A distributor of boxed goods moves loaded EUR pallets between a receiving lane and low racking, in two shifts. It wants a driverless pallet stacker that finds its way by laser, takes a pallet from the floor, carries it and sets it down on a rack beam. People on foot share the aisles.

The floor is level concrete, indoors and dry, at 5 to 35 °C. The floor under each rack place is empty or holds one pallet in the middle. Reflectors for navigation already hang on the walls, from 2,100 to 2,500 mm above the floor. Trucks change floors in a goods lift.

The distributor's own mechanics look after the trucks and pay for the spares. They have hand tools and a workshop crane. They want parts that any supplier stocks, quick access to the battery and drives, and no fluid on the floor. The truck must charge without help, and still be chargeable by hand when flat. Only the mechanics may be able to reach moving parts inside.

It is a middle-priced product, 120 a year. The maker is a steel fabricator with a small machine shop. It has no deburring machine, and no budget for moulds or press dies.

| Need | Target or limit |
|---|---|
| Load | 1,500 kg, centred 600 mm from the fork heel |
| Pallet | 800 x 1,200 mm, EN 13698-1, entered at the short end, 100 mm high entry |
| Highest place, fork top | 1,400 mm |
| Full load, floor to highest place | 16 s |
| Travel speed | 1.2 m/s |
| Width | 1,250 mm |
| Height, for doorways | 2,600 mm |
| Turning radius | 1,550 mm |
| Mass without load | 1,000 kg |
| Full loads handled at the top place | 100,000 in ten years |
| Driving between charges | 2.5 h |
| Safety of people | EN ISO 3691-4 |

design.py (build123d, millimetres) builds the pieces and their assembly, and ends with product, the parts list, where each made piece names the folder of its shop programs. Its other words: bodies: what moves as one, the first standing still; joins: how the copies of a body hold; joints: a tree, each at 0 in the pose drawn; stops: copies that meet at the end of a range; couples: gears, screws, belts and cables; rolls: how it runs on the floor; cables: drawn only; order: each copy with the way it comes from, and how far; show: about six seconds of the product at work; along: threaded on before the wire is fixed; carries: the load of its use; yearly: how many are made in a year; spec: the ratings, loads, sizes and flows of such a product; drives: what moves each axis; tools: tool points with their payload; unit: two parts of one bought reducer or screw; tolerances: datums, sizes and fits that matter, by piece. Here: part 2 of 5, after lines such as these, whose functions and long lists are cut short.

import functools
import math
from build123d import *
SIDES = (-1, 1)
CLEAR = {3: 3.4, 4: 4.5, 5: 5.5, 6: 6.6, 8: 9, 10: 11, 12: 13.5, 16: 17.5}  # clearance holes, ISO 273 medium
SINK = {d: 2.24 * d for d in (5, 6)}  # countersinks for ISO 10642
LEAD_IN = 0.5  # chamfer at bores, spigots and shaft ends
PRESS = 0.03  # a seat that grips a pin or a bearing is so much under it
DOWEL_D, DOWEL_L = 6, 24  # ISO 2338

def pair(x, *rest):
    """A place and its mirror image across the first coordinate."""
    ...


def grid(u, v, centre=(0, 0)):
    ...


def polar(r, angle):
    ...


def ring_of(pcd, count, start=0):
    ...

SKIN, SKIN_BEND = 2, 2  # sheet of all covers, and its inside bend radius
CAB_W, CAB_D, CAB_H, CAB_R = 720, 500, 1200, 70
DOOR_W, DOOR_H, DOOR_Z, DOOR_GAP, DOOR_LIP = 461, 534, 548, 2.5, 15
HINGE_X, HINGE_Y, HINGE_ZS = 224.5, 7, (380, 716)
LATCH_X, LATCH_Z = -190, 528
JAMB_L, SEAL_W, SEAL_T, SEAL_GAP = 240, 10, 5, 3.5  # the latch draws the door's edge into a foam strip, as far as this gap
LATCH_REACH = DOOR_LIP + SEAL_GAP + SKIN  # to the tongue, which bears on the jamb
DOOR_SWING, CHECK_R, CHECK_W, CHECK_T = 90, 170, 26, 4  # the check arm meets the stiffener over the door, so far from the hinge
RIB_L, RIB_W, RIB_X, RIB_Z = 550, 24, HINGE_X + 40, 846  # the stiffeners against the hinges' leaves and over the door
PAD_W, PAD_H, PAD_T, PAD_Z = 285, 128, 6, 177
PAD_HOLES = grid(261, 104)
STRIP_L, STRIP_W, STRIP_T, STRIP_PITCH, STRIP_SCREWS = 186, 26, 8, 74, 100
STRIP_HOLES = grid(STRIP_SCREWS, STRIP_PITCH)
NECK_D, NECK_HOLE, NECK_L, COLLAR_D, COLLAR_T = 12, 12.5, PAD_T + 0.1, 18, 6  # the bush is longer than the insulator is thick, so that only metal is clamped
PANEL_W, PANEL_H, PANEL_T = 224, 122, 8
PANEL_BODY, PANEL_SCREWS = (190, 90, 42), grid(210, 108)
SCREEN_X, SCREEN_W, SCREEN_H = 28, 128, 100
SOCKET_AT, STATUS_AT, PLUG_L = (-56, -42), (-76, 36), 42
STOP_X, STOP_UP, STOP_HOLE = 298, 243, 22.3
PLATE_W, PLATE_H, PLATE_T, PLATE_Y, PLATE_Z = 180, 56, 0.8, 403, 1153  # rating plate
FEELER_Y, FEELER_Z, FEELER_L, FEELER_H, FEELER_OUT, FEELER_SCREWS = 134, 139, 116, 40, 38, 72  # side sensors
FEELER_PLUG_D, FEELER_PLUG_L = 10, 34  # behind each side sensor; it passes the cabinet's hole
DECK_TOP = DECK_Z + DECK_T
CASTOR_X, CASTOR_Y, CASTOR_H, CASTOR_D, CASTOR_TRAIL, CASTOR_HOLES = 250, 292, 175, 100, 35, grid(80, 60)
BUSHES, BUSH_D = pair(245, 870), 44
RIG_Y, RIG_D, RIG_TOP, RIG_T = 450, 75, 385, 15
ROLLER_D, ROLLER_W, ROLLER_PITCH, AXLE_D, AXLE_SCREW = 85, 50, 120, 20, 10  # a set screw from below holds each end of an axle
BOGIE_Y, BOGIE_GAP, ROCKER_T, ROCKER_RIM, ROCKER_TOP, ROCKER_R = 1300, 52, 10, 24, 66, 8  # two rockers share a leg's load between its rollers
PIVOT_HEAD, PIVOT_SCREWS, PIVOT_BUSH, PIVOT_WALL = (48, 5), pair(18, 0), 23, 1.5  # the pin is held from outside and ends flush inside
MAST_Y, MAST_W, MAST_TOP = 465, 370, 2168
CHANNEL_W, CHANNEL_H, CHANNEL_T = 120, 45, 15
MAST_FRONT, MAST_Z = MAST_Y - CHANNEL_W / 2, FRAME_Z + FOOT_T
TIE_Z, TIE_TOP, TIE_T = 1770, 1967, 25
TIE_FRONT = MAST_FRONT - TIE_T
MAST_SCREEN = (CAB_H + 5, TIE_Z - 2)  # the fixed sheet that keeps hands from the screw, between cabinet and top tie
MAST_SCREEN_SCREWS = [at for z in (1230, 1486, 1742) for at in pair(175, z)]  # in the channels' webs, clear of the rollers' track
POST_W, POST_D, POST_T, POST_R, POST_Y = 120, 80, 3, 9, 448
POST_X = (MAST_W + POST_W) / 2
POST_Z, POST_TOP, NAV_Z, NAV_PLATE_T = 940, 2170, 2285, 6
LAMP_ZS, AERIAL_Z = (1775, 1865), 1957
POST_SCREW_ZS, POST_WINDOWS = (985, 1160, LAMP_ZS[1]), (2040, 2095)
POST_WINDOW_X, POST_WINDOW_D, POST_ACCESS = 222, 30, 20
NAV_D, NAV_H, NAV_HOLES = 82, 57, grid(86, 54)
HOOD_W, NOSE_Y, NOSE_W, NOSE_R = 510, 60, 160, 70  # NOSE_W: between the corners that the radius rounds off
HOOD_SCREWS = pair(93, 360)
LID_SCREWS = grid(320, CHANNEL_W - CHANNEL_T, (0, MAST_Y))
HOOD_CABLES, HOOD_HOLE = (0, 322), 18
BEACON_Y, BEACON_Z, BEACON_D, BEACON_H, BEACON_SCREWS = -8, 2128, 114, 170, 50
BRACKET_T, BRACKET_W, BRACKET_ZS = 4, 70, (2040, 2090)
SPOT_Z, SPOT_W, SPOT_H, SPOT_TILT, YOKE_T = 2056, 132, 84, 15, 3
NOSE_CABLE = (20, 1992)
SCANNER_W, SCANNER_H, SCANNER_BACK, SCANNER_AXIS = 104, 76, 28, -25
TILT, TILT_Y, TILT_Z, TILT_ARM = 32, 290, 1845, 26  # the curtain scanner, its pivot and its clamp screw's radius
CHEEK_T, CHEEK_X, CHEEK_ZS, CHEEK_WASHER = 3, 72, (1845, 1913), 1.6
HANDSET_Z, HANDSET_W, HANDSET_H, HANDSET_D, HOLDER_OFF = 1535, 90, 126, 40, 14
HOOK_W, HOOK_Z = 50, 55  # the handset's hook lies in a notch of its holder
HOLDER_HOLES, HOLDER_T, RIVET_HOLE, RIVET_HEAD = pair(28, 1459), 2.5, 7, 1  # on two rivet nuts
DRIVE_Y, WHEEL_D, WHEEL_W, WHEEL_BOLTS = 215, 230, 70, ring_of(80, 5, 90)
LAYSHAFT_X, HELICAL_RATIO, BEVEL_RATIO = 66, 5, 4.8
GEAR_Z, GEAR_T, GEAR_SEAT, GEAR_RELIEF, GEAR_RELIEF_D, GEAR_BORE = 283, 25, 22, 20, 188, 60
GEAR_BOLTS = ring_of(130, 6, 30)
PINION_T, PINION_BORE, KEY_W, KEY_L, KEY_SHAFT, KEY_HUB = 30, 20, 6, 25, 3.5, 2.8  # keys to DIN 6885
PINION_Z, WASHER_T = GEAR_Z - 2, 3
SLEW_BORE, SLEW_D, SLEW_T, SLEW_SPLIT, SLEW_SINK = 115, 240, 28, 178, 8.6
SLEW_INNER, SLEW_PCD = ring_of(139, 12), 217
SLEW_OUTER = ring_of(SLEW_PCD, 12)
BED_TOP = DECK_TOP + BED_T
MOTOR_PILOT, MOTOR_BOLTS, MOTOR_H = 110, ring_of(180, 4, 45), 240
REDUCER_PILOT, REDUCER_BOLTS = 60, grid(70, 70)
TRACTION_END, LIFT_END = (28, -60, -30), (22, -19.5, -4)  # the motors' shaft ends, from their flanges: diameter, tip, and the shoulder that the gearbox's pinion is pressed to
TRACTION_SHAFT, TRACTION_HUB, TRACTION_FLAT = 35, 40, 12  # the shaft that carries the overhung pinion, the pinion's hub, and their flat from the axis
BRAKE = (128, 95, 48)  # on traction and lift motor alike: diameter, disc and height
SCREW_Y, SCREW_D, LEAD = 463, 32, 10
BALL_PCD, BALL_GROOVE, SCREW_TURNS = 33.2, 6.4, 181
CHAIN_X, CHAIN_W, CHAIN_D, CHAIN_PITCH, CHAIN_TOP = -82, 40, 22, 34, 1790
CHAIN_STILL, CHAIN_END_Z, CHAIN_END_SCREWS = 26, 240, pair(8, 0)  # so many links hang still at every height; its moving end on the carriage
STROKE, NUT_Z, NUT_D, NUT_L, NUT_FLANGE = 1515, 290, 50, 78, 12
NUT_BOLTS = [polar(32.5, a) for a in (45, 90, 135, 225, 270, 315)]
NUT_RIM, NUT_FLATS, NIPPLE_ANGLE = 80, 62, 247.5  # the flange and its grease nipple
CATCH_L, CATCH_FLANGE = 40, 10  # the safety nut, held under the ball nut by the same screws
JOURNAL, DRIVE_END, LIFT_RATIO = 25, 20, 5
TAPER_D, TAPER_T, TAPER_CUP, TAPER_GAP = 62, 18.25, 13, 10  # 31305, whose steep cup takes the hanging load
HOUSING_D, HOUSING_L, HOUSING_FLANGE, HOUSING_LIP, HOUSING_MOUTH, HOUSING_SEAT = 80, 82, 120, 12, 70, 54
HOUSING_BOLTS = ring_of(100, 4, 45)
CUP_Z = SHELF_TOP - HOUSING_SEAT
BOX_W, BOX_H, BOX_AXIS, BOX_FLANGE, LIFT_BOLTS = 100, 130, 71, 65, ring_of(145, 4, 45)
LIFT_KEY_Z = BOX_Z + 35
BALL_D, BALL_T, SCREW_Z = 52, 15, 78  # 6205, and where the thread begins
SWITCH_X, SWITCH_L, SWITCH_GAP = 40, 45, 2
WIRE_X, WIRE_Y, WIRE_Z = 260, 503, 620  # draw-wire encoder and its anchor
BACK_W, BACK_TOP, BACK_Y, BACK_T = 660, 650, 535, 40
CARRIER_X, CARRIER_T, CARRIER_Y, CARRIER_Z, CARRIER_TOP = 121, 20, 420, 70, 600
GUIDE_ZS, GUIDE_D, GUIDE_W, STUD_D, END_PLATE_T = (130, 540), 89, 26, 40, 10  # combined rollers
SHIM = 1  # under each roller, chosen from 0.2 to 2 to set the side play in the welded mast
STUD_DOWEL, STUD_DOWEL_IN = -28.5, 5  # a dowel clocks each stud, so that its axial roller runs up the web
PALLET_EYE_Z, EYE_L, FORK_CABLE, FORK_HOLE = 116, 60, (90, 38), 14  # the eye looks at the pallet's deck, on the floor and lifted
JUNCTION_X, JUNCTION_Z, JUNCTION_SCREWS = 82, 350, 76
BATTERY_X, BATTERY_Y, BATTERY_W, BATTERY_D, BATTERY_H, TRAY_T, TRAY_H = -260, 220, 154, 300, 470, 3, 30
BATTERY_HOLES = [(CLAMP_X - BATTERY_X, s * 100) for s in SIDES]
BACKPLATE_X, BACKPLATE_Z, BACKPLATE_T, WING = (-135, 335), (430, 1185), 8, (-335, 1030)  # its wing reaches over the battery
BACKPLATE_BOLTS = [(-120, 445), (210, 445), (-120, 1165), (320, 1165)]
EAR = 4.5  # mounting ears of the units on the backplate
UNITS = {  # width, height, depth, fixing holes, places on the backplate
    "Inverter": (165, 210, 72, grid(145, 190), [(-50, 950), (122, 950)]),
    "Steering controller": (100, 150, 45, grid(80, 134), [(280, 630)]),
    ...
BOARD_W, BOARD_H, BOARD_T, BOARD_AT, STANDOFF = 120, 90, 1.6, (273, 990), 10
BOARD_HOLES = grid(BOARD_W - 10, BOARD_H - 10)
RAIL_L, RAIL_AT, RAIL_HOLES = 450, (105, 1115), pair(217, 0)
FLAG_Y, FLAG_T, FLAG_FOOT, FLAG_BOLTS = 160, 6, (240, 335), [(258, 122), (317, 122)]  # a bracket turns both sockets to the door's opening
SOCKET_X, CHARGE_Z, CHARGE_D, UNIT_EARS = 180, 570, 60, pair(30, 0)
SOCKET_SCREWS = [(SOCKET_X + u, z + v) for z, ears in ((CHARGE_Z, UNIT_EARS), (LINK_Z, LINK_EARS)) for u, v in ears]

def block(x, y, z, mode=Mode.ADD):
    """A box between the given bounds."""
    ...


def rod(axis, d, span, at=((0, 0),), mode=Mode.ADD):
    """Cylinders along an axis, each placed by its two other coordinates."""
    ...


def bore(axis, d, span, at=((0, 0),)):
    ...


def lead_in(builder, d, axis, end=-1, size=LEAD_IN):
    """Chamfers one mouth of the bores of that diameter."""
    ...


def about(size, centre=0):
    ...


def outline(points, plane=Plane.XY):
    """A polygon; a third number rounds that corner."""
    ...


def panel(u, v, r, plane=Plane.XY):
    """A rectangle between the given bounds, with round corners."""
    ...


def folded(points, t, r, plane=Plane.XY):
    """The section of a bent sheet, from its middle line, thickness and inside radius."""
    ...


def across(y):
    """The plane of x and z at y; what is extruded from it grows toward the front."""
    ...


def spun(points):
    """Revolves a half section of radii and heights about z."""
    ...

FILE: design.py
def make_charge_insulator():
    with BuildPart() as p:
        extrude(panel(about(PAD_W), about(PAD_H), 4), PAD_T)
        bore("Z", CLEAR[6], (0, PAD_T), STRIP_HOLES[:2])
        bore("Z", NECK_HOLE, (0, PAD_T), STRIP_HOLES[2:])
        with Locations(*[(u, v, PAD_T) for u, v in PAD_HOLES]):
            CounterSinkHole(CLEAR[5] / 2, SINK[5] / 2, counter_sink_angle=90)
    return p.part


def make_charge_strip():
    with BuildPart() as p:
        extrude(panel(about(STRIP_L), about(STRIP_W), 9), STRIP_T)
        with Locations(*pair(STRIP_SCREWS / 2, 0, STRIP_T)):
            CounterSinkHole(CLEAR[6] / 2, SINK[6] / 2, counter_sink_angle=90)
    return p.part


def make_terminal_bush():
    c, hole, neck, collar, top = LEAD_IN, CLEAR[6] / 2, NECK_D / 2, COLLAR_D / 2, NECK_L + COLLAR_T
    with BuildPart() as p:
        spun([(hole, 0), (neck - c, 0), (neck, c), (neck, NECK_L), (collar, NECK_L), (collar, top - c), (collar - c, top), (hole, top)])
    return p.part


def make_door():
    t, r, u, v = SKIN, SKIN_BEND, DOOR_W / 2, DOOR_H / 2
    with BuildPart() as p:
        extrude(folded([(t / 2 - u, DOOR_LIP), (t / 2 - u, t / 2), (u, t / 2)], t, r), v - t - r - 1, both=True)
        extrude(folded([(DOOR_LIP, t / 2 - v), (t / 2, t / 2 - v), (t / 2, v - t / 2), (DOOR_LIP, v - t / 2)], t, r, Plane.YZ), u - t - r - 1, both=True)
        bore("Y", 22.5, (0, t), [(LATCH_X, LATCH_Z - DOOR_Z)])
    return p.part


def make_door_check():
    t, wall, foot = CHECK_T, 2 * SKIN - HINGE_Y, SKIN + SKIN_BEND - HINGE_Y + CHECK_W / 2
    with BuildPart() as p:  # about the hinge's axis; its long foot stiffens the door's upper edge
        extrude(folded([(40 - DOOR_W, foot), (-CHECK_R - 70, foot), (-80, CHECK_R), (-30, CHECK_R)], CHECK_W, 20), t, dir=(0, 0, -1))
        extrude(folded([(-30, -t / 2), (wall + t / 2, -t / 2), (wall + t / 2, 26)], t, 4, across(CHECK_R)), CHECK_W / 2, both=True)
    return p.part


def make_door_stiffener():
    t = SKIN
    with BuildPart() as p:
        extrude(folded([(t / 2, RIB_W), (t / 2, t / 2), (RIB_W, t / 2)], t, SKIN_BEND), RIB_L / 2, both=True)
    return p.part


def make_door_jamb():
    t = SKIN
    with BuildPart() as p:
        extrude(folded([(-30, 1.5 * t), (-4, 1.5 * t), (-4, LATCH_REACH - t / 2), (12, LATCH_REACH - t / 2)], t, SKIN_BEND), JAMB_L / 2, both=True)
    return p.part


def make_rating_plate():
    with BuildPart() as p:
        extrude(panel(about(PLATE_W), about(PLATE_H), 2), PLATE_T)
    return p.part


# Posts and head
def post(top, side):
    """A length of rectangular tube, drilled for the mast on one side and for lamps on the other."""
    inner, outer, front = about(POST_T, -side * (POST_W - POST_T) / 2), about(POST_T, side * (POST_W - POST_T) / 2), about(POST_T, (POST_T - POST_D) / 2)
    up = lambda zs: [(0, z - POST_Z) for z in zs]
    with BuildPart() as p:
        extrude(panel(about(POST_W), about(POST_D), POST_R), top - POST_Z)
        extrude(panel(about(POST_W - 2 * POST_T), about(POST_D - 2 * POST_T), POST_R - POST_T), top - POST_Z, mode=Mode.SUBTRACT)
        bore("X", CLEAR[8], inner, up(POST_SCREW_ZS))
        bore("X", POST_ACCESS, outer, up(POST_SCREW_ZS[:2]))
        bore("X", 16, outer, up(LAMP_ZS))
        bore("Y", POST_WINDOW_D, front, [(side * (POST_WINDOW_X - POST_X), z - POST_Z) for z in POST_WINDOWS])
        if side > 0:
            bore("X", 8, outer, up([AERIAL_Z]))
        else:
            bore("Y", RIVET_HOLE, front, [(x, z - POST_Z) for x, z in HOLDER_HOLES])
    return p.part


def make_post_right():
    return post(POST_TOP - POST_T, 1)


def make_post_left():
    return post(NAV_Z - NAV_PLATE_T, -1)


def make_post_cap():
    with BuildPart() as p:
        extrude(panel(about(POST_W), about(POST_D), POST_R), -POST_T)
    return p.part


def make_scanner_seat():
    with BuildPart() as p:
        extrude(panel(about(POST_W), about(POST_D), POST_R), -NAV_PLATE_T)
        bore("Z", 5, (-NAV_PLATE_T, 0), NAV_HOLES)
        bore("Z", 24, (-NAV_PLATE_T, 0))
    return p.part


HOOD_LINE = [(-HOOD_W / 2, MAST_FRONT - NOSE_Y), (-NOSE_W / 2, SKIN / 2), (NOSE_W / 2, SKIN / 2), (HOOD_W / 2, MAST_FRONT - NOSE_Y)]


def hood_plan():
    with BuildSketch() as plan:
        add(outline([HOOD_LINE[0], *[(*corner, NOSE_R - SKIN / 2) for corner in HOOD_LINE[1:3]], HOOD_LINE[3]]))
        offset(amount=SKIN / 2, kind=Kind.INTERSECTION)
    return plan.sketch


def make_hood_wall():
    with BuildPart() as p:
        extrude(folded(HOOD_LINE, SKIN, NOSE_R - SKIN), MAST_TOP - TIE_TOP, dir=(0, 0, 1))
        bore("Y", 8.7, (0, SKIN), [(0, z - TIE_TOP) for z in BRACKET_ZS])
        bore("Y", HOOD_HOLE, (0, SKIN), [(NOSE_CABLE[0], NOSE_CABLE[1] - TIE_TOP)])
    return p.part


def make_hood_lid():
    with BuildPart() as p:
        extrude(hood_plan(), SKIN, dir=(0, 0, 1))
        extrude(panel(about(MAST_W - 2), (200, MAST_Y + CHANNEL_W / 2 + 3 - NOSE_Y), 4), SKIN)
        bore("Z", CLEAR[6] + 0.4, (0, SKIN), [(x, y - NOSE_Y) for x, y in LID_SCREWS])
    return p.part


def make_hood_floor():
    with BuildPart() as p:
        extrude(hood_plan(), SKIN, dir=(0, 0, -1))
        block(about(MAST_W + 4), (TIE_FRONT - 1 - NOSE_Y, CAB_D), (-SKIN, 0), Mode.SUBTRACT)
        bore("Z", CLEAR[6] + 0.4, (-SKIN, 0), [(x, y - NOSE_Y) for x, y in HOOD_SCREWS])
        bore("Z", HOOD_HOLE, (-SKIN, 0), [(HOOD_CABLES[0], HOOD_CABLES[1] - NOSE_Y)])
    return p.part


def make_mast_screen():
    with BuildPart() as p:
        extrude(panel(about(MAST_W), MAST_SCREEN, 4, across(SKIN)), SKIN)
        bore("Y", CLEAR[6], (0, SKIN), MAST_SCREEN_SCREWS)
    return p.part


def make_lamp_bracket():
    t, centre = BRACKET_T, BEACON_Y - NOSE_Y
    with BuildPart() as p:
        extrude(folded([(-t / 2, BRACKET_ZS[0] - 18 - BEACON_Z), (-t / 2, -t / 2), (centre, -t / 2)], t, 4, Plane.YZ), BRACKET_W / 2, both=True)
        rod("Z", 90, (-t, 0), [(0, centre)])
        bore("Y", CLEAR[6], (-t, 0), [(0, z - BEACON_Z) for z in BRACKET_ZS])
        bore("Z", CLEAR[5], (-t, 0), pair(BEACON_SCREWS / 2, centre))
        bore("Z", 10, (-t, 0), [(0, centre + 32)])
    return p.part


def make_spot_yoke():
    t, u, drop = YOKE_T, (SPOT_W + YOKE_T) / 2, BEACON_Z - BRACKET_T - SPOT_Z
    with BuildPart() as p:
        extrude(folded([(-u, -drop), (-u, -t / 2), (u, -t / 2), (u, -drop)], t, 12, Plane.XZ), 16, both=True)
        for s in SIDES:
            rod("X", 32, about(t, s * u), [(0, -drop)])
        bore("X", CLEAR[6], about(2 * u + t), [(0, -drop)])
        bore("Z", CLEAR[5], (-t, 0), pair(BEACON_SCREWS / 2, 0))
    return p.part


@functools.cache
def make_scanner_cheek_right():
    t, u, tie = CHEEK_T, (SCANNER_W + CHEEK_T) / 2, TIE_FRONT - TILT_Y
    low, top = -48, CHEEK_ZS[1] + 20 - TILT_Z
    with BuildSketch() as slot:
        SlotArc(CenterArc((0, 0), TILT_ARM, TILT - 100, 20), CLEAR[5])
    with BuildPart() as p:
        extrude(folded([(u, -32), (u, tie - t / 2), (CHEEK_X + 16, tie - t / 2)], t, 3, Plane.XY.offset(low)), top - low, dir=(0, 0, 1))
        extrude(outline([(-32, 30), (10, top), (-32, top)], Plane.YZ), SCANNER_W, mode=Mode.SUBTRACT)
        extrude(Plane.YZ * slot.sketch, SCANNER_W, both=True, mode=Mode.SUBTRACT)
        bore("X", CLEAR[5], about(t, u))
        bore("Y", CLEAR[6], (tie - t, tie), [(CHEEK_X, z - TILT_Z) for z in CHEEK_ZS])
    return p.part


def make_scanner_cheek_left():
    right = make_scanner_cheek_right()
    with BuildPart() as p:
        add(mirror(right, Plane.YZ, mode=Mode.PRIVATE))
    return p.part


def make_handset_holder():
    t, screws = HOLDER_T, HOLDER_HOLES[0][1] - HANDSET_Z
    with BuildPart() as p:
        extrude(folded([(-t / 2, screws - 10), (-t / 2, screws + 14), (t / 2 - HOLDER_OFF, screws + 28), (t / 2 - HOLDER_OFF, HANDSET_H / 2)], t, t, Plane.YZ), 40, both=True)
        block(about(HOOK_W + 1), (-HOLDER_OFF, 0), (HOOK_Z, HANDSET_H / 2), Mode.SUBTRACT)
        bore("Y", CLEAR[5], (-t, 0), [(x, screws) for x, _ in HOLDER_HOLES])
    return p.part


# Electrics
UNIT_SCREWS = [(x + u, z + v) for *_, holes, places in UNITS.values() for x, z in places for u, v in holes]
RAIL_SCREWS = [(RAIL_AT[0] + u, RAIL_AT[1]) for u, _ in RAIL_HOLES]
BOARD_SCREWS = [(BOARD_AT[0] + u, BOARD_AT[1] + v) for u, v in BOARD_HOLES]


def make_backplate():
    t, (left, right), (low, top) = (0, BACKPLATE_T), BACKPLATE_X, BACKPLATE_Z
    with BuildPart() as p:
        extrude(outline([(left, low, 8), (right, low, 8), (right, top, 8), (WING[0], top, 8), (*WING, 8), (left, WING[1], 8)], across(BACKPLATE_T)), BACKPLATE_T)
        bore("Y", BUSH_D + 10, t, BUSHES[1:])
        bore("Y", CLEAR[8], t, BACKPLATE_BOLTS)
        bore("Y", 5, t, UNIT_SCREWS + RAIL_SCREWS)
        bore("Y", 3, t, BOARD_SCREWS)
    return p.part


def make_socket_bracket():
    t, (left, right), neck, top = FLAG_T, FLAG_FOOT, 45, CHARGE_Z + 28 - DECK_TOP
    with BuildPart() as p:
        extrude(folded([(-56, t / 2), (t / 2, t / 2), (t / 2, neck)], t, 8, Plane.YZ.offset(left)), right - left, dir=(1, 0, 0))
        extrude(outline([(SOCKET_X - 42, neck, 8), (right, neck), (SOCKET_X + 48, top, 8), (SOCKET_X - 42, top, 8)], across(t)), t)
        bore("Z", CLEAR[8], (0, t), [(x, y - FLAG_Y) for x, y in FLAG_BOLTS])
        bore("Y", 5, (0, t), [(x, z - DECK_TOP) for x, z in SOCKET_SCREWS])
    return p.part


def make_interface_board():
    with BuildPart() as p:
        block(about(BOARD_W), about(BOARD_H), (0, BOARD_T))
        bore("Z", 3.2, (0, BOARD_T), BOARD_HOLES)
    return p.part


# Bought: drive unit. The gearbox stands on the floor under the steering axis; its teeth are left out
WHEEL_Z, CHAMBER_Z = WHEEL_D / 2, (245, 263)


def make_gearbox_case():
    with BuildPart() as p:
        rod("Z", 170, (238, GEAR_Z))
        rod("Z", 128, (238, 270), [(LAYSHAFT_X, 0)])
        rod("Z", GEAR_BORE - 0.04, (GEAR_Z, GEAR_Z + 8))
        rod("X", 170, (42, 98), [(0, WHEEL_Z)])
        extrude(outline([(-62, WHEEL_Z + 50), (62, WHEEL_Z + 50), (52, 240), (-52, 240)], Plane.YZ.offset(42)), 56)
        rod("X", 90, (20, 42), [(0, WHEEL_Z)])
        rod("X", 150, (98, 105), [(0, WHEEL_Z)])
        rod("X", 11, (105, 110), [(y, WHEEL_Z + z) for y, z in ring_of(128, 8, 22.5)])
        rod("X", 20, (98, 104), [(0, 215)])  # oil plug
        bore("Z", 114, (CHAMBER_Z[0] - 0.2, CHAMBER_Z[1] + 0.2), [(LAYSHAFT_X, 0)])
        bore("Z", TRACTION_HUB + 0.1, (CHAMBER_Z[0] - 0.2, GEAR_Z + 8))
        bore("Z", 22.1, (180, CHAMBER_Z[0]), [(LAYSHAFT_X, 0)])
        bore("X", 146, (45.8, 88), [(0, WHEEL_Z)])
        bore("X", 45.1, (20, 100), [(0, WHEEL_Z)])
        bore("Z", 10, (GEAR_Z - 17, GEAR_Z), GEAR_BOLTS)
    return p.part


def make_gearbox_input():
    d, tip, shoulder = TRACTION_END
    floor, top = BED_TOP + tip - 1, BED_TOP + shoulder
    with BuildPart() as p:  # the motor's pinion, which comes loose with the gearbox; its hub runs in the case's lip seal
        rod("Z", 2 * LAYSHAFT_X / (1 + HELICAL_RATIO) - 0.1, CHAMBER_Z)
        rod("Z", TRACTION_HUB, (CHAMBER_Z[1] + 0.5, top))
        lead_in(p, TRACTION_HUB, Axis.Z, 0, 1)
        rod("Z", 20, (CHAMBER_Z[1], CHAMBER_Z[1] + 1))
        bore("Z", d - PRESS, (floor, top))
        lead_in(p, d - PRESS, Axis.Z)
        block((TRACTION_FLAT, d / 2 + 1), about(16), (floor, top - 1))
    return p.part


def make_gearbox_layshaft():
    with BuildPart() as p:
        rod("Z", 2 * LAYSHAFT_X * HELICAL_RATIO / (1 + HELICAL_RATIO) - 0.1, CHAMBER_Z)
        spun([(0, 166), (10.4, 166), (13.6, 182), (0, 182)])
        rod("Z", 22, (182, CHAMBER_Z[0]))
    return p.part


def make_gearbox_output():
    with BuildPart() as p:
        rod("X", 45, (6, 99.8))
        rod("X", 110, (6, 19.8))
        rod("X", 49.96, (-6, 6))
        revolve(outline([(46, 0), (46, 67), (52, 67), (55.2, 51), (52, 48), (52, 0)]), Axis.X)
        bore("X", 10, (6, 19.8), WHEEL_BOLTS)
    return p.part


def make_wheel_rim():
    with BuildPart() as p:
        rod("X", 190, about(WHEEL_W))
        bore("X", 170, (6, WHEEL_W))
        bore("X", 170, (-WHEEL_W, -6))
        bore("X", 50, about(12))
        bore("X", CLEAR[10], about(12), WHEEL_BOLTS)
    return p.part


def make_wheel_tyre():
    with BuildPart() as p:
        revolve(outline([(-WHEEL_W / 2, 95), (WHEEL_W / 2, 95), (WHEEL_W / 2, WHEEL_Z, 6), (-WHEEL_W / 2, WHEEL_Z, 6)]), Axis.X)
    return p.part


def make_slewing_outer():
    with BuildPart() as p:
        spun([(SLEW_SPLIT / 2 + 1.5, 0), (SLEW_D / 2, 0, 1), (SLEW_D / 2, SLEW_T, 1), (SLEW_SPLIT / 2 + 1.5, SLEW_T), (SLEW_SPLIT / 2 + 1.5, 20), (SLEW_SPLIT / 2 + 7.55, 14), (SLEW_SPLIT / 2 + 1.5, 8)])
        bore("Z", CLEAR[8], (0, SLEW_T), SLEW_OUTER)
        bore("Z", 14, (SLEW_T - SLEW_SINK, SLEW_T), SLEW_OUTER)
    return p.part


def make_slewing_inner():
    with BuildPart() as p:
        spun([(SLEW_BORE / 2, 0, 1), (SLEW_SPLIT / 2 + 1.4, 0), (SLEW_SPLIT / 2 + 1.4, 8), (SLEW_SPLIT / 2 + 7.45, 14), (SLEW_SPLIT / 2 + 1.4, 20), (SLEW_SPLIT / 2 + 1.4, SLEW_T), (SLEW_BORE / 2, SLEW_T, 1)])
        bore("Z", 8, (0, SLEW_T), SLEW_INNER)
    return p.part


def make_traction_motor():
    with BuildPart() as p:
        extrude(panel(about(152), about(152), 10), 14)
        rod("Z", MOTOR_PILOT - 0.04, (-3, 0))
        rod("Z", 150, (14, MOTOR_H - 60))
        rod("Z", 6, (14, MOTOR_H - 60), ring_of(156, 4, 22))  # tie rods
        bore("Z", 82, (28, MOTOR_H - 60))
        bore("Z", TRACTION_SHAFT + 0.1, (-3, 28))
        bore("Z", CLEAR[8], (0, 14), MOTOR_BOLTS)
    return p.part


def make_traction_end_bell():
    with BuildPart() as p:
        spun([(41, 0), (82, 0), (82, 12), (77, 14), (77, 60, 6), (12.55, 60), (12.55, 40), (41, 40)])
        with Locations((0, 0, 35)):
            with PolarLocations(77, 24):
                Box(16, 8, 32, mode=Mode.SUBTRACT)  # vents
        block((55, 115), about(64), (14, 44))  # terminal box
    return p.part


def make_traction_rotor():
    d, tip, shoulder = TRACTION_END
    with BuildPart() as p:
        rod("Z", 81, (28.2, MOTOR_H - 20.2))
        rod("Z", TRACTION_SHAFT, (shoulder, MOTOR_H / 2))
        rod("Z", d, (tip, shoulder))
        lead_in(p, d, Axis.Z, 0)
        rod("Z", 25, (MOTOR_H / 2, MOTOR_H))
        rod("Z", 19, (MOTOR_H, MOTOR_H + 47))
        rod("Z", 8, (MOTOR_H, MOTOR_H + 70))
        rod("Z", BRAKE[1], (MOTOR_H + 1, MOTOR_H + 10))  # brake disc
        block((TRACTION_FLAT, d), about(d), (tip, shoulder), Mode.SUBTRACT)
    return p.part


def make_brake():
    d, disc, h = BRAKE
    with BuildPart() as p:  # the magnet body and armature of a spring-applied brake
        spun([(disc / 2 + 1, 0), (d / 2, 0), (d / 2, 16), (d / 2 - 2, 16), (d / 2 - 2, 17), (d / 2, 17), (d / 2, h, 3), (11, h), (11, 10.3), (disc / 2 + 1, 10.3)])
        rod("Z", 9, (h, h + 5), ring_of(d - 18, 3))
    return p.part


def make_motor_encoder():
    with BuildPart() as p:
        spun([(4.05, 0), (29, 0), (29, 28, 2), (0, 28), (0, 24), (4.05, 24)])
        rod("X", 12, (25, 40), [(0, 14)])
    return p.part


def make_steering_reducer():
    with BuildPart() as p:
        extrude(panel(about(90), about(90), 8), 10)
        rod("Z", 80, (10, 105))
        rod("Z", REDUCER_PILOT - 0.04, (-32, 0))
        bore("Z", 25.1, (-32, 30))
        bore("Z", 50.2, (9.9, 30.1))
        bore("Z", CLEAR[8], (0, 10), REDUCER_BOLTS)
    return p.part


def make_steering_motor():
    with BuildPart() as p:
        spun([(0, 0), (42, 0), (42, 14), (40, 14), (40, 112), (42, 112), (42, 140, 4), (28, 140), (28, 166, 3), (0, 166)])  # with the absolute encoder on top
        rod("X", 16, (38, 54), [(0, 126)])
    return p.part


def key_section(plane):
    with BuildSketch(plane) as shape:
        SlotOverall(KEY_L, KEY_W, rotation=90)
    return shape.sketch


def make_steering_shaft():
    shoulder = PINION_T - 0.5
    with BuildPart() as p:
        spun([(0, 0), (PINION_BORE / 2 - LEAD_IN, 0), (PINION_BORE / 2, LEAD_IN), (PINION_BORE / 2, shoulder), (12.5, shoulder), (12.5, BED_TOP - PINION_Z + 9.5), (25, BED_TOP - PINION_Z + 9.5), (25, BED_TOP - PINION_Z + 29.5), (0, BED_TOP - PINION_Z + 29.5)])
        extrude(key_section(Plane.YZ.offset(PINION_BORE / 2 - KEY_SHAFT).shift_origin((PINION_BORE / 2 - KEY_SHAFT, 0, 14.5))), KEY_W, mode=Mode.SUBTRACT)
        bore("Z", 6, (0, 17))
    return p.part


def make_key():
    with BuildPart() as p:
        with BuildSketch():
            SlotOverall(KEY_L, KEY_W)
        extrude(amount=KEY_W)
        chamfer(p.faces().sort_by(Axis.Z)[0].edges() + p.faces().sort_by(Axis.Z)[-1].edges(), 0.3)
    return p.part


def make_limit_switch():
    with BuildPart() as p:
        rod("Z", 12, (0, SWITCH_L - 3))
        extrude(hexagon(10, SWITCH_L - 3), 3)
    return p.part


# Bought: castors and load rollers
def make_castor_plate():
    with BuildPart() as p:
        extrude(panel(about(100), about(85), 10), -6)
        spun([(0, -6), (33, -6), (33, -18, 2), (29, -18), (29, -14), (0, -14)])
        bore("Z", CLEAR[8], (-6, 0), CASTOR_HOLES)
        spun([(0, -14), (10, -14), (10, -28.1), (15, -28.1), (15, -32), (0, -32)])  # king pin
    return p.part


def make_castor_fork():
    axle = (CASTOR_TRAIL, CASTOR_D / 2 - CASTOR_H)
    with BuildPart() as p:  # fork, sprung arm and spring are one solid at their ride height, and the arm's travel has no joint
        spun([(10.05, -18.1), (32, -18.1), (32, -28), (10.05, -28)])
        for x in (-27, 22):
            extrude(outline([(22, -22), (-22, -22), (-42, -85, 8), (-38, -112, 8), (axle[0] - 4, axle[1] - 16, 12), (axle[0] + 22, axle[1] + 4, 12), (-8, -85, 6), (16, -50)], Plane.YZ.offset(x)), 5)
        rod("X", 15, about(62), [axle])
        rod("X", 12, about(62), [(-30, -98)])  # pivot of the sprung arm
        rod("Z", 30, (-78, -34), [(0, -22)])  # elastomer spring
        block(about(46), (-36, -6), (-40, -34))
    return p.part


def make_castor_wheel():
    with BuildPart() as p:
        revolve(outline([(-21.9, 7.55), (21.9, 7.55), (21.9, 15), (14, 18), (14, 36), (20, 38), (20, CASTOR_D / 2, 4), (-20, CASTOR_D / 2, 4), (-20, 38), (-14, 36), (-14, 18), (-21.9, 15)]), Axis.X)
    return p.part


def make_load_roller():
    w = ROLLER_W / 2
    with BuildPart() as p:
        revolve(outline([(-w, 14.05), (-14.1, 14.05), (-14.1, 16.05), (14.1, 16.05), (14.1, 14.05), (w, 14.05), (w, ROLLER_D / 2, 3), (-w, ROLLER_D / 2, 3)]), Axis.X)
    return p.part


def make_roller_sleeve():
    with BuildPart() as p:  # the inner rings of the roller's two bearings and their spacer
        rod("X", 28, about(BOGIE_GAP))
        rod("X", 32, about(28))
        bore("X", AXLE_D, about(BOGIE_GAP))
    return p.part


def make_bogie_bush():
    r, seat = AXLE_D / 2, PIVOT_BUSH / 2
    with BuildPart() as p:
        spun([(r, -ROCKER_T), (seat - 0.2, -ROCKER_T), (seat, 0.6 - ROCKER_T), (seat, 0), (15, 0), (15, PIVOT_WALL), (r, PIVOT_WALL, 1.3)])
    return p.part


def circlip(groove, lug, width, gap):
    inner, hole = groove / 2, gap / 2 + 2
    with BuildPart() as p:
        with BuildSketch() as flat:
            with Locations((0, 0.2 * width)):
                Circle(inner + 0.8 * width)
            with Locations(*pair(hole, -0.6 * inner)):
                Rectangle(4, inner + lug, align=(Align.CENTER, Align.MAX))
            Circle(inner + lug, mode=Mode.INTERSECT)
            Circle(inner, mode=Mode.SUBTRACT)
            Rectangle(gap, inner + 2 * lug, align=(Align.CENTER, Align.MAX), mode=Mode.SUBTRACT)
            fillet(flat.vertices(), 0.15 * width)
        extrude(amount=1.2)
        bore("Z", 2, (0, 1.2), pair(hole, -math.sqrt((inner + lug - 2) ** 2 - hole**2)))
    return p.part


# Bought: lift
SHOULDER_Z = CUP_Z - TAPER_T
LOCK_Z = CUP_Z + TAPER_GAP + TAPER_T


def make_ball_screw():
    r, j, e, c = SCREW_D / 2, JOURNAL / 2, DRIVE_END / 2, LEAD_IN
    shoulder, step, top = SHOULDER_Z - SCREW_Z, LOCK_Z + 18 - SCREW_Z, LIFT_KEY_Z + 35 - SCREW_Z
    with BuildLine() as helix:
        Helix(LEAD, LEAD, BALL_PCD / 2)
    with BuildPart() as turn:
        with BuildSketch(Plane.XZ):
            with Locations((BALL_PCD / 2, 0)):
                Circle(BALL_GROOVE / 2)
        sweep(path=helix.line, is_frenet=True)
    with BuildPart() as p:  # the thread ends under the seal's land; its gothic groove is drawn round
        spun([(0, -20), (j - c, -20), (j, c - 20), (j, -BALL_T - 1.3), (11.95, -BALL_T - 1.3), (11.95, -BALL_T), (j, -BALL_T), (j, 0), (r, 0), (r, shoulder), (j, shoulder), (j, step - 1), (j - 1, step), (e, step), (e, top - c), (e - c, top), (0, top)])
        extrude(key_section(Plane.YZ.offset(e - KEY_SHAFT).shift_origin((e - KEY_SHAFT, 0, LIFT_KEY_Z - SCREW_Z))), KEY_W, mode=Mode.SUBTRACT)
        with Locations(*[Pos(0, 0, LEAD * (k + 0.5)) * Rot(0, 0, 90) for k in range(SCREW_TURNS)]):
            add(turn.part, mode=Mode.SUBTRACT)
    return p.part


NIPPLE = Rot(0, 0, NIPPLE_ANGLE) * Pos(NUT_RIM / 2, 0, -NUT_FLANGE / 2) * Rot(0, 90, 0)


def nut_flange(t):
    rod("Z", NUT_RIM, (-t, 0))
    block(about(NUT_FLATS), about(NUT_RIM), (-t, 0), Mode.INTERSECT)
    bore("Z", CLEAR[8], (-t, 0), NUT_BOLTS)


def make_ball_nut():
    with BuildPart() as p:
        nut_flange(NUT_FLANGE)
        spun([(0, 0), (NUT_D / 2, 0), (NUT_D / 2, NUT_L - 1), (NUT_D / 2 - 1, NUT_L), (0, NUT_L)])
        bore("Z", SCREW_D + 0.2, (-NUT_FLANGE, NUT_L))
        with Locations(NIPPLE):
            Cylinder(4, 16, mode=Mode.SUBTRACT)
            Cylinder(1.5, NUT_RIM, mode=Mode.SUBTRACT)  # the grease way
    return p.part


def make_safety_nut():
    r = NUT_D / 2
    with BuildPart() as p:  # its solid thread follows the groove untouched, and takes the load if the balls are lost; the thread is left out
        nut_flange(CATCH_FLANGE)
        spun([(0, 0), (r, 0), (r, 1 - CATCH_L), (r - 1, -CATCH_L), (0, -CATCH_L)])
        bore("Z", SCREW_D + 0.6, (-CATCH_L, 0))
    return p.part


def make_grease_nipple():
    with BuildPart() as p:
        spun([(0, -5.5), (3.4, -5.5), (4, -4.9), (4, 0), (3, 3), (2.45, 4.4), (2.45, 5.8), (3.25, 6.8), (3.25, 7.9), (1.6, 10.5), (0, 10.5)])
        extrude(hexagon(9, 0), 3)
    return p.part


def make_taper_cup():
    with BuildPart() as p:
        spun([(22.1, 0), (TAPER_D / 2, 0, 1.5), (TAPER_D / 2, TAPER_CUP), (29.2, TAPER_CUP)])
    return p.part


def make_taper_cone():
    with BuildPart() as p:  # inner ring, cage and rollers as one
        spun([(JOURNAL / 2, 1.25), (17, 1.25), (17, 2.5), (23.4, 2.5), (29.15, TAPER_CUP), (22, TAPER_T - 1.5), (22, TAPER_T), (JOURNAL / 2, TAPER_T, 1)])
    return p.part


def make_shaft_seal():
    lip, rim = SCREW_D / 2, (TAPER_D - PRESS) / 2
    with BuildPart() as p:
        spun([(lip + 1, 0), (rim, 0), (rim, 6.5), (rim - 0.5, 7), (rim - 2, 7), (rim - 2, 2), (lip + 2.5, 2), (lip + 2.5, 6), (lip + 1, 6), (lip, 5)])
    return p.part


def make_ball_bearing_outer():
    with BuildPart() as p:
        spun([(16.85, 0), (BALL_D / 2, 0, 1), (BALL_D / 2, BALL_T, 1), (16.85, BALL_T), (16.85, 11.55), (23.55, 11.55, 4), (23.55, 3.45, 4), (16.85, 3.45)])
    return p.part


def make_ball_bearing_inner():
    with BuildPart() as p:  # inner ring, cage and balls as one
        spun([(JOURNAL / 2, 0), (16.8, 0), (16.8, 3.5), (23.5, 3.5, 3.95), (23.5, 11.5, 3.95), (16.8, 11.5), (16.8, BALL_T), (JOURNAL / 2, BALL_T)])
    return p.part


def make_lock_nut():
    with BuildPart() as p:
        rod("Z", 38, (0, 12))
        bore("Z", JOURNAL, (0, 12))
        with Locations((0, 0, 8)):
            with PolarLocations(19, 4):
                Box(4, 5, 8, mode=Mode.SUBTRACT)
    return p.part


def make_lift_gearbox():
    with BuildPart() as p:
        extrude(panel(about(BOX_W), about(BOX_W), 8), BOX_H)
        rod("Z", HOUSING_MOUTH - 0.04, (-4, 0))
        extrude(panel(about(130), about(130, BOX_AXIS), 10, across(-BOX_W / 2)), BOX_FLANGE - BOX_W / 2)
        bore("Z", 40.1, (-4, BOX_H - 4))
        bore("Z", 84, (49.8, 95))
        bore("Y", 32.1, (-BOX_FLANGE, -30), [(0, BOX_AXIS)])
        bore("Y", 110, (-BOX_FLANGE, 4 - BOX_FLANGE), [(0, BOX_AXIS)])
        bore("Y", 8, (-BOX_FLANGE, -BOX_W / 2), [(u, BOX_AXIS + v) for u, v in LIFT_BOLTS])
        bore("Z", CLEAR[8], (0, BOX_H), HOUSING_BOLTS)
        bore("Z", 14, (70, BOX_H), HOUSING_BOLTS)
    return p.part


def make_lift_gearbox_output():
    with BuildPart() as p:
        rod("Z", 40, (0, BOX_H - 4.2))
        spun([(0, 50), (40, 50), (40, 62.6), (28, 65), (26, 60), (0, 60)])
        bore("Z", DRIVE_END, (0, 85))
        block((0, DRIVE_END / 2 + KEY_HUB), about(KEY_W), (0, 85), Mode.SUBTRACT)
    return p.part


def make_lift_gearbox_input():
    d, tip, shoulder = LIFT_END
    with BuildPart() as p:  # the motor's pinion, which comes loose with the gearbox; its hub runs in the case's lip seal
        spun([(0, -37), (5.6, -37), (8, -25), (8, -22), (15, -22), (16, -21), (16, shoulder), (0, shoulder)])
        bore("Z", d - PRESS, (tip - 0.5, shoulder))
        lead_in(p, d - PRESS, Axis.Z)
        block((9, 11.5), about(13), (tip - 0.5, shoulder - 1))
    return p.part


def make_lift_motor():
    with BuildPart() as p:
        extrude(panel(about(130), about(130), 10), 200)
        for u, v in grid(130, 130):
            block(about(46, u), about(46, v), (12, 200), Mode.SUBTRACT)
        rod("Z", 109.96, (-3.5, 0))
        block((65, 85), about(50), (70, 130))  # terminal box
        bore("Z", 25.1, (-3.5, 200))
        bore("Z", 66, (25, 180))
        bore("Z", CLEAR[8], (0, 12), LIFT_BOLTS)
    return p.part

def make_lift_rotor():
    d, tip, shoulder = LIFT_END
    with BuildPart() as p:
        rod("Z", 65, (25.2, 179.8))
        rod("Z", 25, (shoulder, 200))
        rod("Z", d, (tip, shoulder))
        lead_in(p, d, Axis.Z, 0)
        rod("Z", 19, (200, 247))
        rod("Z", 8, (247, 270))
        rod("Z", BRAKE[1], (201, 210))  # brake disc
        block((9, 11.5), about(13), (tip, shoulder), Mode.SUBTRACT)
    return p.part


GUIDE_REACH = MAST_W / 2 - CHANNEL_T - CARRIER_X - CARRIER_T / 2 - SHIM  # from the shim to the channel's web


def make_guide_stud():
    inner = GUIDE_REACH - 3 - GUIDE_W
    with BuildPart() as p:
        spun([(0, 1 - CARRIER_T), (STUD_D / 2 - LEAD_IN, 1 - CARRIER_T), (STUD_D / 2, 1 + LEAD_IN - CARRIER_T), (STUD_D / 2, 0), (35, 0), (35, inner - 0.1), (30, inner - 0.1), (30, GUIDE_REACH - 4.9), (33, GUIDE_REACH - 4.9), (33, GUIDE_REACH - 3), (0, GUIDE_REACH - 3)])
        rod("X", 30, about(16), [(0, GUIDE_REACH - 15.2)])  # the axial roller: its axle lies fore and aft, and it runs up the web
        bore("Z", 16, (-CARRIER_T, 6))
        bore("Z", DOWEL_D + 0.1, (0, STUD_DOWEL_IN + 1), [(STUD_DOWEL, 0)])
    return p.part


def make_guide_ring():
    inner, outer = GUIDE_REACH - 3 - GUIDE_W, GUIDE_REACH - 3
    with BuildPart() as p:
        spun([(30.05, inner), (GUIDE_D / 2, inner, 2), (GUIDE_D / 2, outer, 3), (33.1, outer), (33.1, outer - 2), (30.05, outer - 2)])
    return p.part


def make_shim():
    with BuildPart() as p:
        rod("Z", 50, (0, SHIM))
        bore("Z", STUD_D + 0.1, (0, SHIM))
    return p.part


def make_buffer():
    with BuildPart() as p:
        spun([(0, -18), (3, -18), (3, 0), (12.5, 0), (12.5, CARRIER_Z - MAST_Z, 2), (0, CARRIER_Z - MAST_Z)])
    return p.part


def make_energy_chain():
    joints = [-CHAIN_PITCH * k for k in range(1, CHAIN_STILL)]
    run = (-CHAIN_PITCH * CHAIN_STILL, 14)
    with BuildPart() as p:  # the links that hang still from its fixed end; those that pass through the loop are drawn with the cables
        block(about(CHAIN_W), (0, CHAIN_D), run)
        block(about(CHAIN_W - 8), (3, CHAIN_D), run, Mode.SUBTRACT)
        with Locations(*[(0, CHAIN_D - 1, z - CHAIN_PITCH / 2) for z in joints]):
            Box(CHAIN_W, 2, 14)
        with Locations(*[(0, y, z) for z in joints for y in (0, CHAIN_D)]):
            Box(CHAIN_W, 5, 6, mode=Mode.SUBTRACT)
        for s in SIDES:
            bore("X", 9, about(3, s * CHAIN_W / 2), [(CHAIN_D / 2, z) for z in joints])
        bore("Y", CLEAR[6], (0, 3), CHAIN_END_SCREWS)
    return p.part


def make_chain_end():
    with BuildPart() as p:
        block(about(CHAIN_W), (-CHAIN_PITCH, 14), (0, CHAIN_D))
        block(about(CHAIN_W - 8), (-CHAIN_PITCH, 14), (3, CHAIN_D), Mode.SUBTRACT)
        block(about(CHAIN_W), (-CHAIN_PITCH, 14 - CHAIN_PITCH), (CHAIN_D - 2, CHAIN_D))
        bore("Z", CLEAR[6], (0, 3), CHAIN_END_SCREWS)
    return p.part


def make_wire_encoder():
    with BuildPart() as p:
        block(about(104), about(44), (0, EAR))
        extrude(panel(about(76), (0, 80), 8, across(22)), 44)
        rod("Z", 12, (80, 92), [(0, WIRE_Y - RIG_Y - RIG_D / 2)])
        rod("Y", 52, (-50, -22), [(0, 46)])
        bore("Z", CLEAR[5], (0, EAR), pair(45, 0))
    return p.part


def make_wire_anchor():
    reach = BACK_Y - WIRE_Y
    with BuildPart() as p:
        rod("Z", 6, (-14, 0))
        extrude(hexagon(10, 0), reach + 6)
        bore("Y", 3, about(14), [(0, reach)])
    return p.part


def make_photo_sensor():
    with BuildPart() as p:
        rod("Z", 18, (10 - EYE_L, 0))
        rod("Z", 15, (-EYE_L, 0))
        bore("Z", 13, (-1, 0))
    return p.part


def make_junction_box():
    with BuildPart() as p:
        block(about(40), about(JUNCTION_SCREWS + 14), (0, EAR))
        extrude(panel(about(40), about(JUNCTION_SCREWS - 16), 4), 36)
        bore("Z", CLEAR[5], (0, EAR), [(0, s * JUNCTION_SCREWS / 2) for s in SIDES])
    return p.part


# Bought: sensors, lamps and controls
TILT_SCREWS = [(0, 0), (0, -TILT_ARM)]


def make_scanner_body():
    half, low = SCANNER_W / 2, -SCANNER_H / 2
    with BuildPart() as p:
        extrude(outline([(-half, SCANNER_AXIS - half, half - 1), (half, SCANNER_AXIS - half, half - 1), (half, SCANNER_BACK, 5), (-half, SCANNER_BACK, 5)]), SCANNER_H / 2, both=True)
        extrude(outline([(SCANNER_AXIS - half, low), (SCANNER_AXIS - half + 14, low), (SCANNER_AXIS - half, 10)], Plane.YZ), half, both=True, mode=Mode.SUBTRACT)
        block(about(22), (SCANNER_AXIS - half, SCANNER_AXIS - half + 15), (low + 6, low + 24), Mode.SUBTRACT)  # display
        for s in SIDES:
            bore("X", 5, about(9, s * (half - 4.5)), TILT_SCREWS)
        bore("Y", 5, (SCANNER_BACK - 10, SCANNER_BACK), pair(28, 0))
    return p.part


def make_scanner_hood():
    with BuildPart() as p:
        spun([(0, 0), (50, 0), (50, 5), (40, 6), (45, 33), (46, 33), (46, 40, 3), (0, 40)])
    return p.part


def make_navigation_base():
    with BuildPart() as p:
        extrude(panel(about(100), about(72), 7), 5)
        rod("Z", NAV_D - 2, (5, 12))
        bore("Z", CLEAR[5], (0, 5), NAV_HOLES)
    return p.part


def make_navigation_head():
    with BuildPart() as p:
        spun([(0, 12), (NAV_D / 2, 12), (NAV_D / 2 - 3, NAV_H, 4), (0, NAV_H)])
    return p.part


BEACON_FOOT, BEACON_BASE = 14, 74


def make_beacon_foot():
    with BuildPart() as p:
        rod("Z", 92, (0, BEACON_FOOT))
        bore("Z", 5, (0, 11), pair(BEACON_SCREWS / 2, 0))
    return p.part


def make_beacon_base():
    with BuildPart() as p:
        spun([(0, BEACON_FOOT), (BEACON_D / 2, BEACON_FOOT, 4), (BEACON_D / 2, BEACON_BASE, 3), (16, BEACON_BASE), (16, BEACON_BASE + 14), (0, BEACON_BASE + 14)])
        spun([(0, BEACON_BASE), (9, BEACON_BASE), (9, BEACON_BASE + 30), (24, BEACON_BASE + 62), (0, BEACON_BASE + 62)])  # reflector
    return p.part


def make_beacon_dome():
    r = BEACON_D / 2 - 7
    with BuildPart() as p:
        spun([(r - 2, BEACON_BASE), (r, BEACON_BASE), (r - 4, BEACON_H, 12), (0, BEACON_H), (0, BEACON_H - 2), (r - 6, BEACON_H - 2, 10)])
        with Locations((0, 0, BEACON_BASE + 38)):
            with PolarLocations(r - 1.8, 24):
                Cylinder(1.6, 76, rotation=(0, -2.4, 0))  # flutes
    return p.part


def make_spotlight():
    with BuildSketch(across(26)) as oval:
        SlotOverall(SPOT_W - 6, SPOT_H)
    with BuildPart() as p:
        extrude(oval.sketch, 70)
        fillet(p.edges().group_by(Axis.Y)[-1], 18)
        fillet(p.edges().group_by(Axis.Y)[0], 3)
        rod("X", 20, about(SPOT_W))
        with Locations(*[(x, 26, 0) for x in range(-36, 37, 12)]):
            Box(5, 24, SPOT_H, mode=Mode.SUBTRACT)  # cooling fins
        bore("Y", 54, (-44, -38), pair(29, 0))
        for s in SIDES:
            bore("X", 6, about(12, s * (SPOT_W / 2 - 6)))
    return p.part


def make_spot_lens():
    with BuildPart() as p:
        revolve(outline([(0, 0), (27, 0), (27, -7), (16, -12, 25), (0, -12)]), Axis.Y)
    return p.part


def make_post_lamp():
    with BuildPart() as p:
        spun([(0, -14), (8, -14), (8, 0), (19, 0), (19, 9), (17, 10), (17, 27, 13), (0, 27)])
    return p.part


def make_aerial():
    with BuildPart() as p:
        rod("Z", 8, (-8, 0))
        rod("Z", 11, (0, 24))
        with Locations((0, 0, 24)):
            Sphere(6)
        with Locations(Location((0, 0, 24), (0, -62, 0))):
            Cone(4.5, 3.5, 56, align=(Align.CENTER, Align.CENTER, Align.MIN))
    return p.part


def make_side_sensor():
    with BuildPart() as p:
        extrude(outline([(-FEELER_L / 2, 0), (FEELER_L / 2, 0), (FEELER_L / 2, FEELER_OUT - 12, 3), (FEELER_L / 2 - 12, FEELER_OUT, 3), (12 - FEELER_L / 2, FEELER_OUT, 3), (-FEELER_L / 2, FEELER_OUT - 12, 3)], Plane.XZ), FEELER_H / 2, both=True)
        block(about(52), about(24), (FEELER_OUT - 1, FEELER_OUT), Mode.SUBTRACT)  # window
        rod("Z", 8, (-10, 0))  # its plug snaps on here
        bore("Z", CLEAR[5], (0, FEELER_OUT), pair(FEELER_SCREWS / 2, 0))
        bore("Z", 10, (10, FEELER_OUT), pair(FEELER_SCREWS / 2, 0))
    return p.part


def make_sensor_plug():
    r, end = FEELER_PLUG_D / 2, -FEELER_PLUG_L
    with BuildPart() as p:
        spun([(0, end), (3, end), (r, end + 6), (r, -1), (4.05, -1), (4.05, -10), (0, -10)])
    return p.part


def make_operator_panel():
    with BuildPart() as p:
        extrude(panel(about(PANEL_W), about(PANEL_H), 6), PANEL_T)
        chamfer(p.edges().group_by(Axis.Z)[-1], 1.5)
        block(about(PANEL_BODY[0]), about(PANEL_BODY[1]), (-PANEL_BODY[2], 0))
        block(about(SCREEN_W, SCREEN_X), about(SCREEN_H), (PANEL_T - 2, PANEL_T), Mode.SUBTRACT)
        rod("Z", 13, (PANEL_T, PANEL_T + 1.5), [(-92, 2), (-62, 2), (-92, -22)])  # start, reset and mode keys
        rod("Z", 20, (PANEL_T, PANEL_T + 3), [SOCKET_AT])
        bore("Z", 12, (1, PANEL_T + 3), [SOCKET_AT])
        bore("Z", 15, (PANEL_T - 2, PANEL_T), [STATUS_AT])
        bore("Z", 4, (0, 7), PANEL_SCREWS)
    return p.part


def make_screen():
    with BuildPart() as p:
        block(about(SCREEN_W), about(SCREEN_H), (-2, -0.5))
    return p.part


def make_status_lamp():
    with BuildPart() as p:
        spun([(0, -2), (7.5, -2), (7.5, 2, 2), (0, 2)])
    return p.part


def make_handset_plug():
    with BuildPart() as p:
        spun([(0, -8), (6, -8), (6, 0), (10, 0), (10, 14), (8, 16), (8, 30), (5.5, PLUG_L), (0, PLUG_L)])
    return p.part


def make_handset():
    with BuildPart() as p:
        extrude(panel(about(HANDSET_W), about(HANDSET_H), 8, Plane.XZ), HANDSET_D)
        fillet(p.edges().group_by(Axis.Y)[0], 3)
        block(about(64), (-HANDSET_D, 1.5 - HANDSET_D), (32, 49), Mode.SUBTRACT)
        block(about(76), (-HANDSET_D, 1 - HANDSET_D), (-6, 20), Mode.SUBTRACT)
        rod("Y", 56, (-HANDSET_D - 12, 1 - HANDSET_D), [(0, -26)])  # steering knob
        block(about(10), (-HANDSET_D - 18, -HANDSET_D), (-50, -2))
        rod("X", 18, (HANDSET_W / 2, HANDSET_W / 2 + 16), [(-18, 38)])  # enabling button
        rod("Z", 18, (-HANDSET_H / 2 - 22, -HANDSET_H / 2), [(0, -22)])  # gland
        block(about(HOOK_W), (0, HOLDER_T + 3.6), (HOOK_Z, HOOK_Z + 4))
        block(about(HOOK_W), (HOLDER_T + 0.6, HOLDER_T + 3.6), (15, HOOK_Z + 4))
        bore("Y", 20, (-3, 0), [(0, -30)])
    return p.part


def make_magnet():
    with BuildPart() as p:
        rod("Z", 20, (0, 3))
    return p.part


def make_handset_display():
    with BuildPart() as p:
        block(about(64), (0.5, 1.5), about(17))
    return p.part


def make_handset_keys():
    with BuildPart() as p:
        block(about(76), (0, 1), (-6, 20))
        rod("Y", 56.4, (0, 1), [(0, -26)], Mode.SUBTRACT)
        rod("Y", 9, (-1, 0), [(x, 12) for x in range(-30, 31, 15)])
    return p.part


def make_stop_body():
    with BuildPart() as p:
        spun([(0, -13), (11, -13), (11, 0), (14.75, 0), (14.75, 11, 1.2), (9.17, 11), (9.17, 5), (0, 5)])
    return p.part


def make_stop_head():
    with BuildPart() as p:
        spun([(0, 10.2), (9.02, 10.2), (9.02, 20), (20, 20, 1.5), (20, 39, 9.5), (0, 39)])
        with BuildSketch(Plane.XY.offset(39)):  # arrows that show the way to turn
            for a in (0, 120, 240):
                SlotArc(CenterArc((0, 0), 7.6, a, 60), 1.4)
                with Locations(Location((*polar(7.6, a), 0), (0, 0, a + 30))):
                    RegularPolygon(2.8, 3)
        extrude(amount=-0.7, mode=Mode.SUBTRACT)
    return p.part


def make_stop_nut():
    with BuildPart() as p:
        rod("Z", 29, (-8, -2))
        bore("Z", 2.9, (-8, -2), ring_of(29, 12))
        bore("Z", 22, (-8, -2))
    return p.part


def make_stop_contacts():
    with BuildPart() as p:
        extrude(panel(about(29.5), about(29.5), 2, Plane.XY.offset(-13)), -6)
        for x in (-5, 5):
            block(about(9.7, x), about(38), (-47, -19))
        with Locations(*[(*at, -39) for at in grid(10, 38)]):
            Box(4.5, 12, 4.5, mode=Mode.SUBTRACT)  # the wires go in at the blocks' ends
        bore("Z", 6.5, (-47, -44), grid(10, 28))
        rod("Z", 5.5, (-46, -43.6), grid(10, 28))  # terminal screws
        with Locations(*[(*at, -46) for at in grid(10, 28)]):
            Box(5.5, 1, 1.6, mode=Mode.SUBTRACT)
    return p.part


def make_stop_collar():
    with BuildPart() as p:
        rod("Z", 60, (0, 1))
        bore("Z", STOP_HOLE, (0, 1))
    return p.part


def make_hinge_frame_leaf():
    with BuildPart() as p:
        extrude(outline([(-4, 3), (0, 3), (0, 12), (14, 12), (14, SKIN - HINGE_Y), (40, SKIN - HINGE_Y), (40, 0), (18, 0), (18, 16, 3), (-4, 16, 3)]), 20, both=True)
        rod("Z", 8, about(40))
        block((-5, 5), (-5, 6), about(20.2), Mode.SUBTRACT)
        rod("Z", 4, about(40))
    return p.part


def make_hinge_door_leaf():
    with BuildPart() as p:
        rod("Z", 8, about(20))
        block((-34, 0), (SKIN - HINGE_Y, SKIN + 2.5 - HINGE_Y), about(20))
        bore("Z", 4.1, about(20))
    return p.part


def make_latch_body():
    with BuildPart() as p:
        extrude(panel(about(36), about(80), 6), 5)
        chamfer(p.edges().group_by(Axis.Z)[-1], 1.5)
        rod("Z", 22, (0.1 - LATCH_REACH, 0))
        bore("Z", 10.1, (-LATCH_REACH, 5))
    return p.part


def make_latch_handle():
    with BuildPart() as p:
        extrude(panel(about(16), (-12, 34), 7, Plane.XY.offset(5.1)), 8)
        rod("Z", 10, (-LATCH_REACH, 6))
        block(about(7), about(7), (-LATCH_REACH - 3, 0))
        block(about(2), about(7), (0, 14), Mode.SUBTRACT)  # the door guards the steering gears and opens only by key; the lock is drawn as its slot
    return p.part


def make_latch_tongue():
    with BuildPart() as p:
        extrude(panel((-44, 10), about(20), 8), -3)
        for s in SIDES:  # ramps that draw the door into its seal
            extrude(outline([(s * 3.8, 0), (s * 10, 0), (s * 10, -2.2)], Plane.YZ.offset(-12)), -32, mode=Mode.SUBTRACT)
        block(about(7), about(7), (-3, 0), Mode.SUBTRACT)
    return p.part


# Bought: supply and control
def make_battery():
    with BuildPart() as p:
        block(about(BATTERY_W), about(BATTERY_D), (0, BATTERY_H))
        fillet(p.edges(), 5)
        block((20, 66), (-95, -35), (BATTERY_H, BATTERY_H + 26))  # power plug
        rod("Z", 30, (BATTERY_H, BATTERY_H + 16), [(42, 20)])  # isolator
        extrude(outline([(60, 0), (140, 0), (140, 26, 8), (60, 26, 8)], Plane((38, 0, BATTERY_H), (0, 1, 0), (1, 0, 0))), 8)  # lifting eye
        bore("X", 16, (38, 46), [(100, BATTERY_H + 13)])
        bore("Z", 8, (BATTERY_H - 16, BATTERY_H), BATTERY_HOLES)
    return p.part
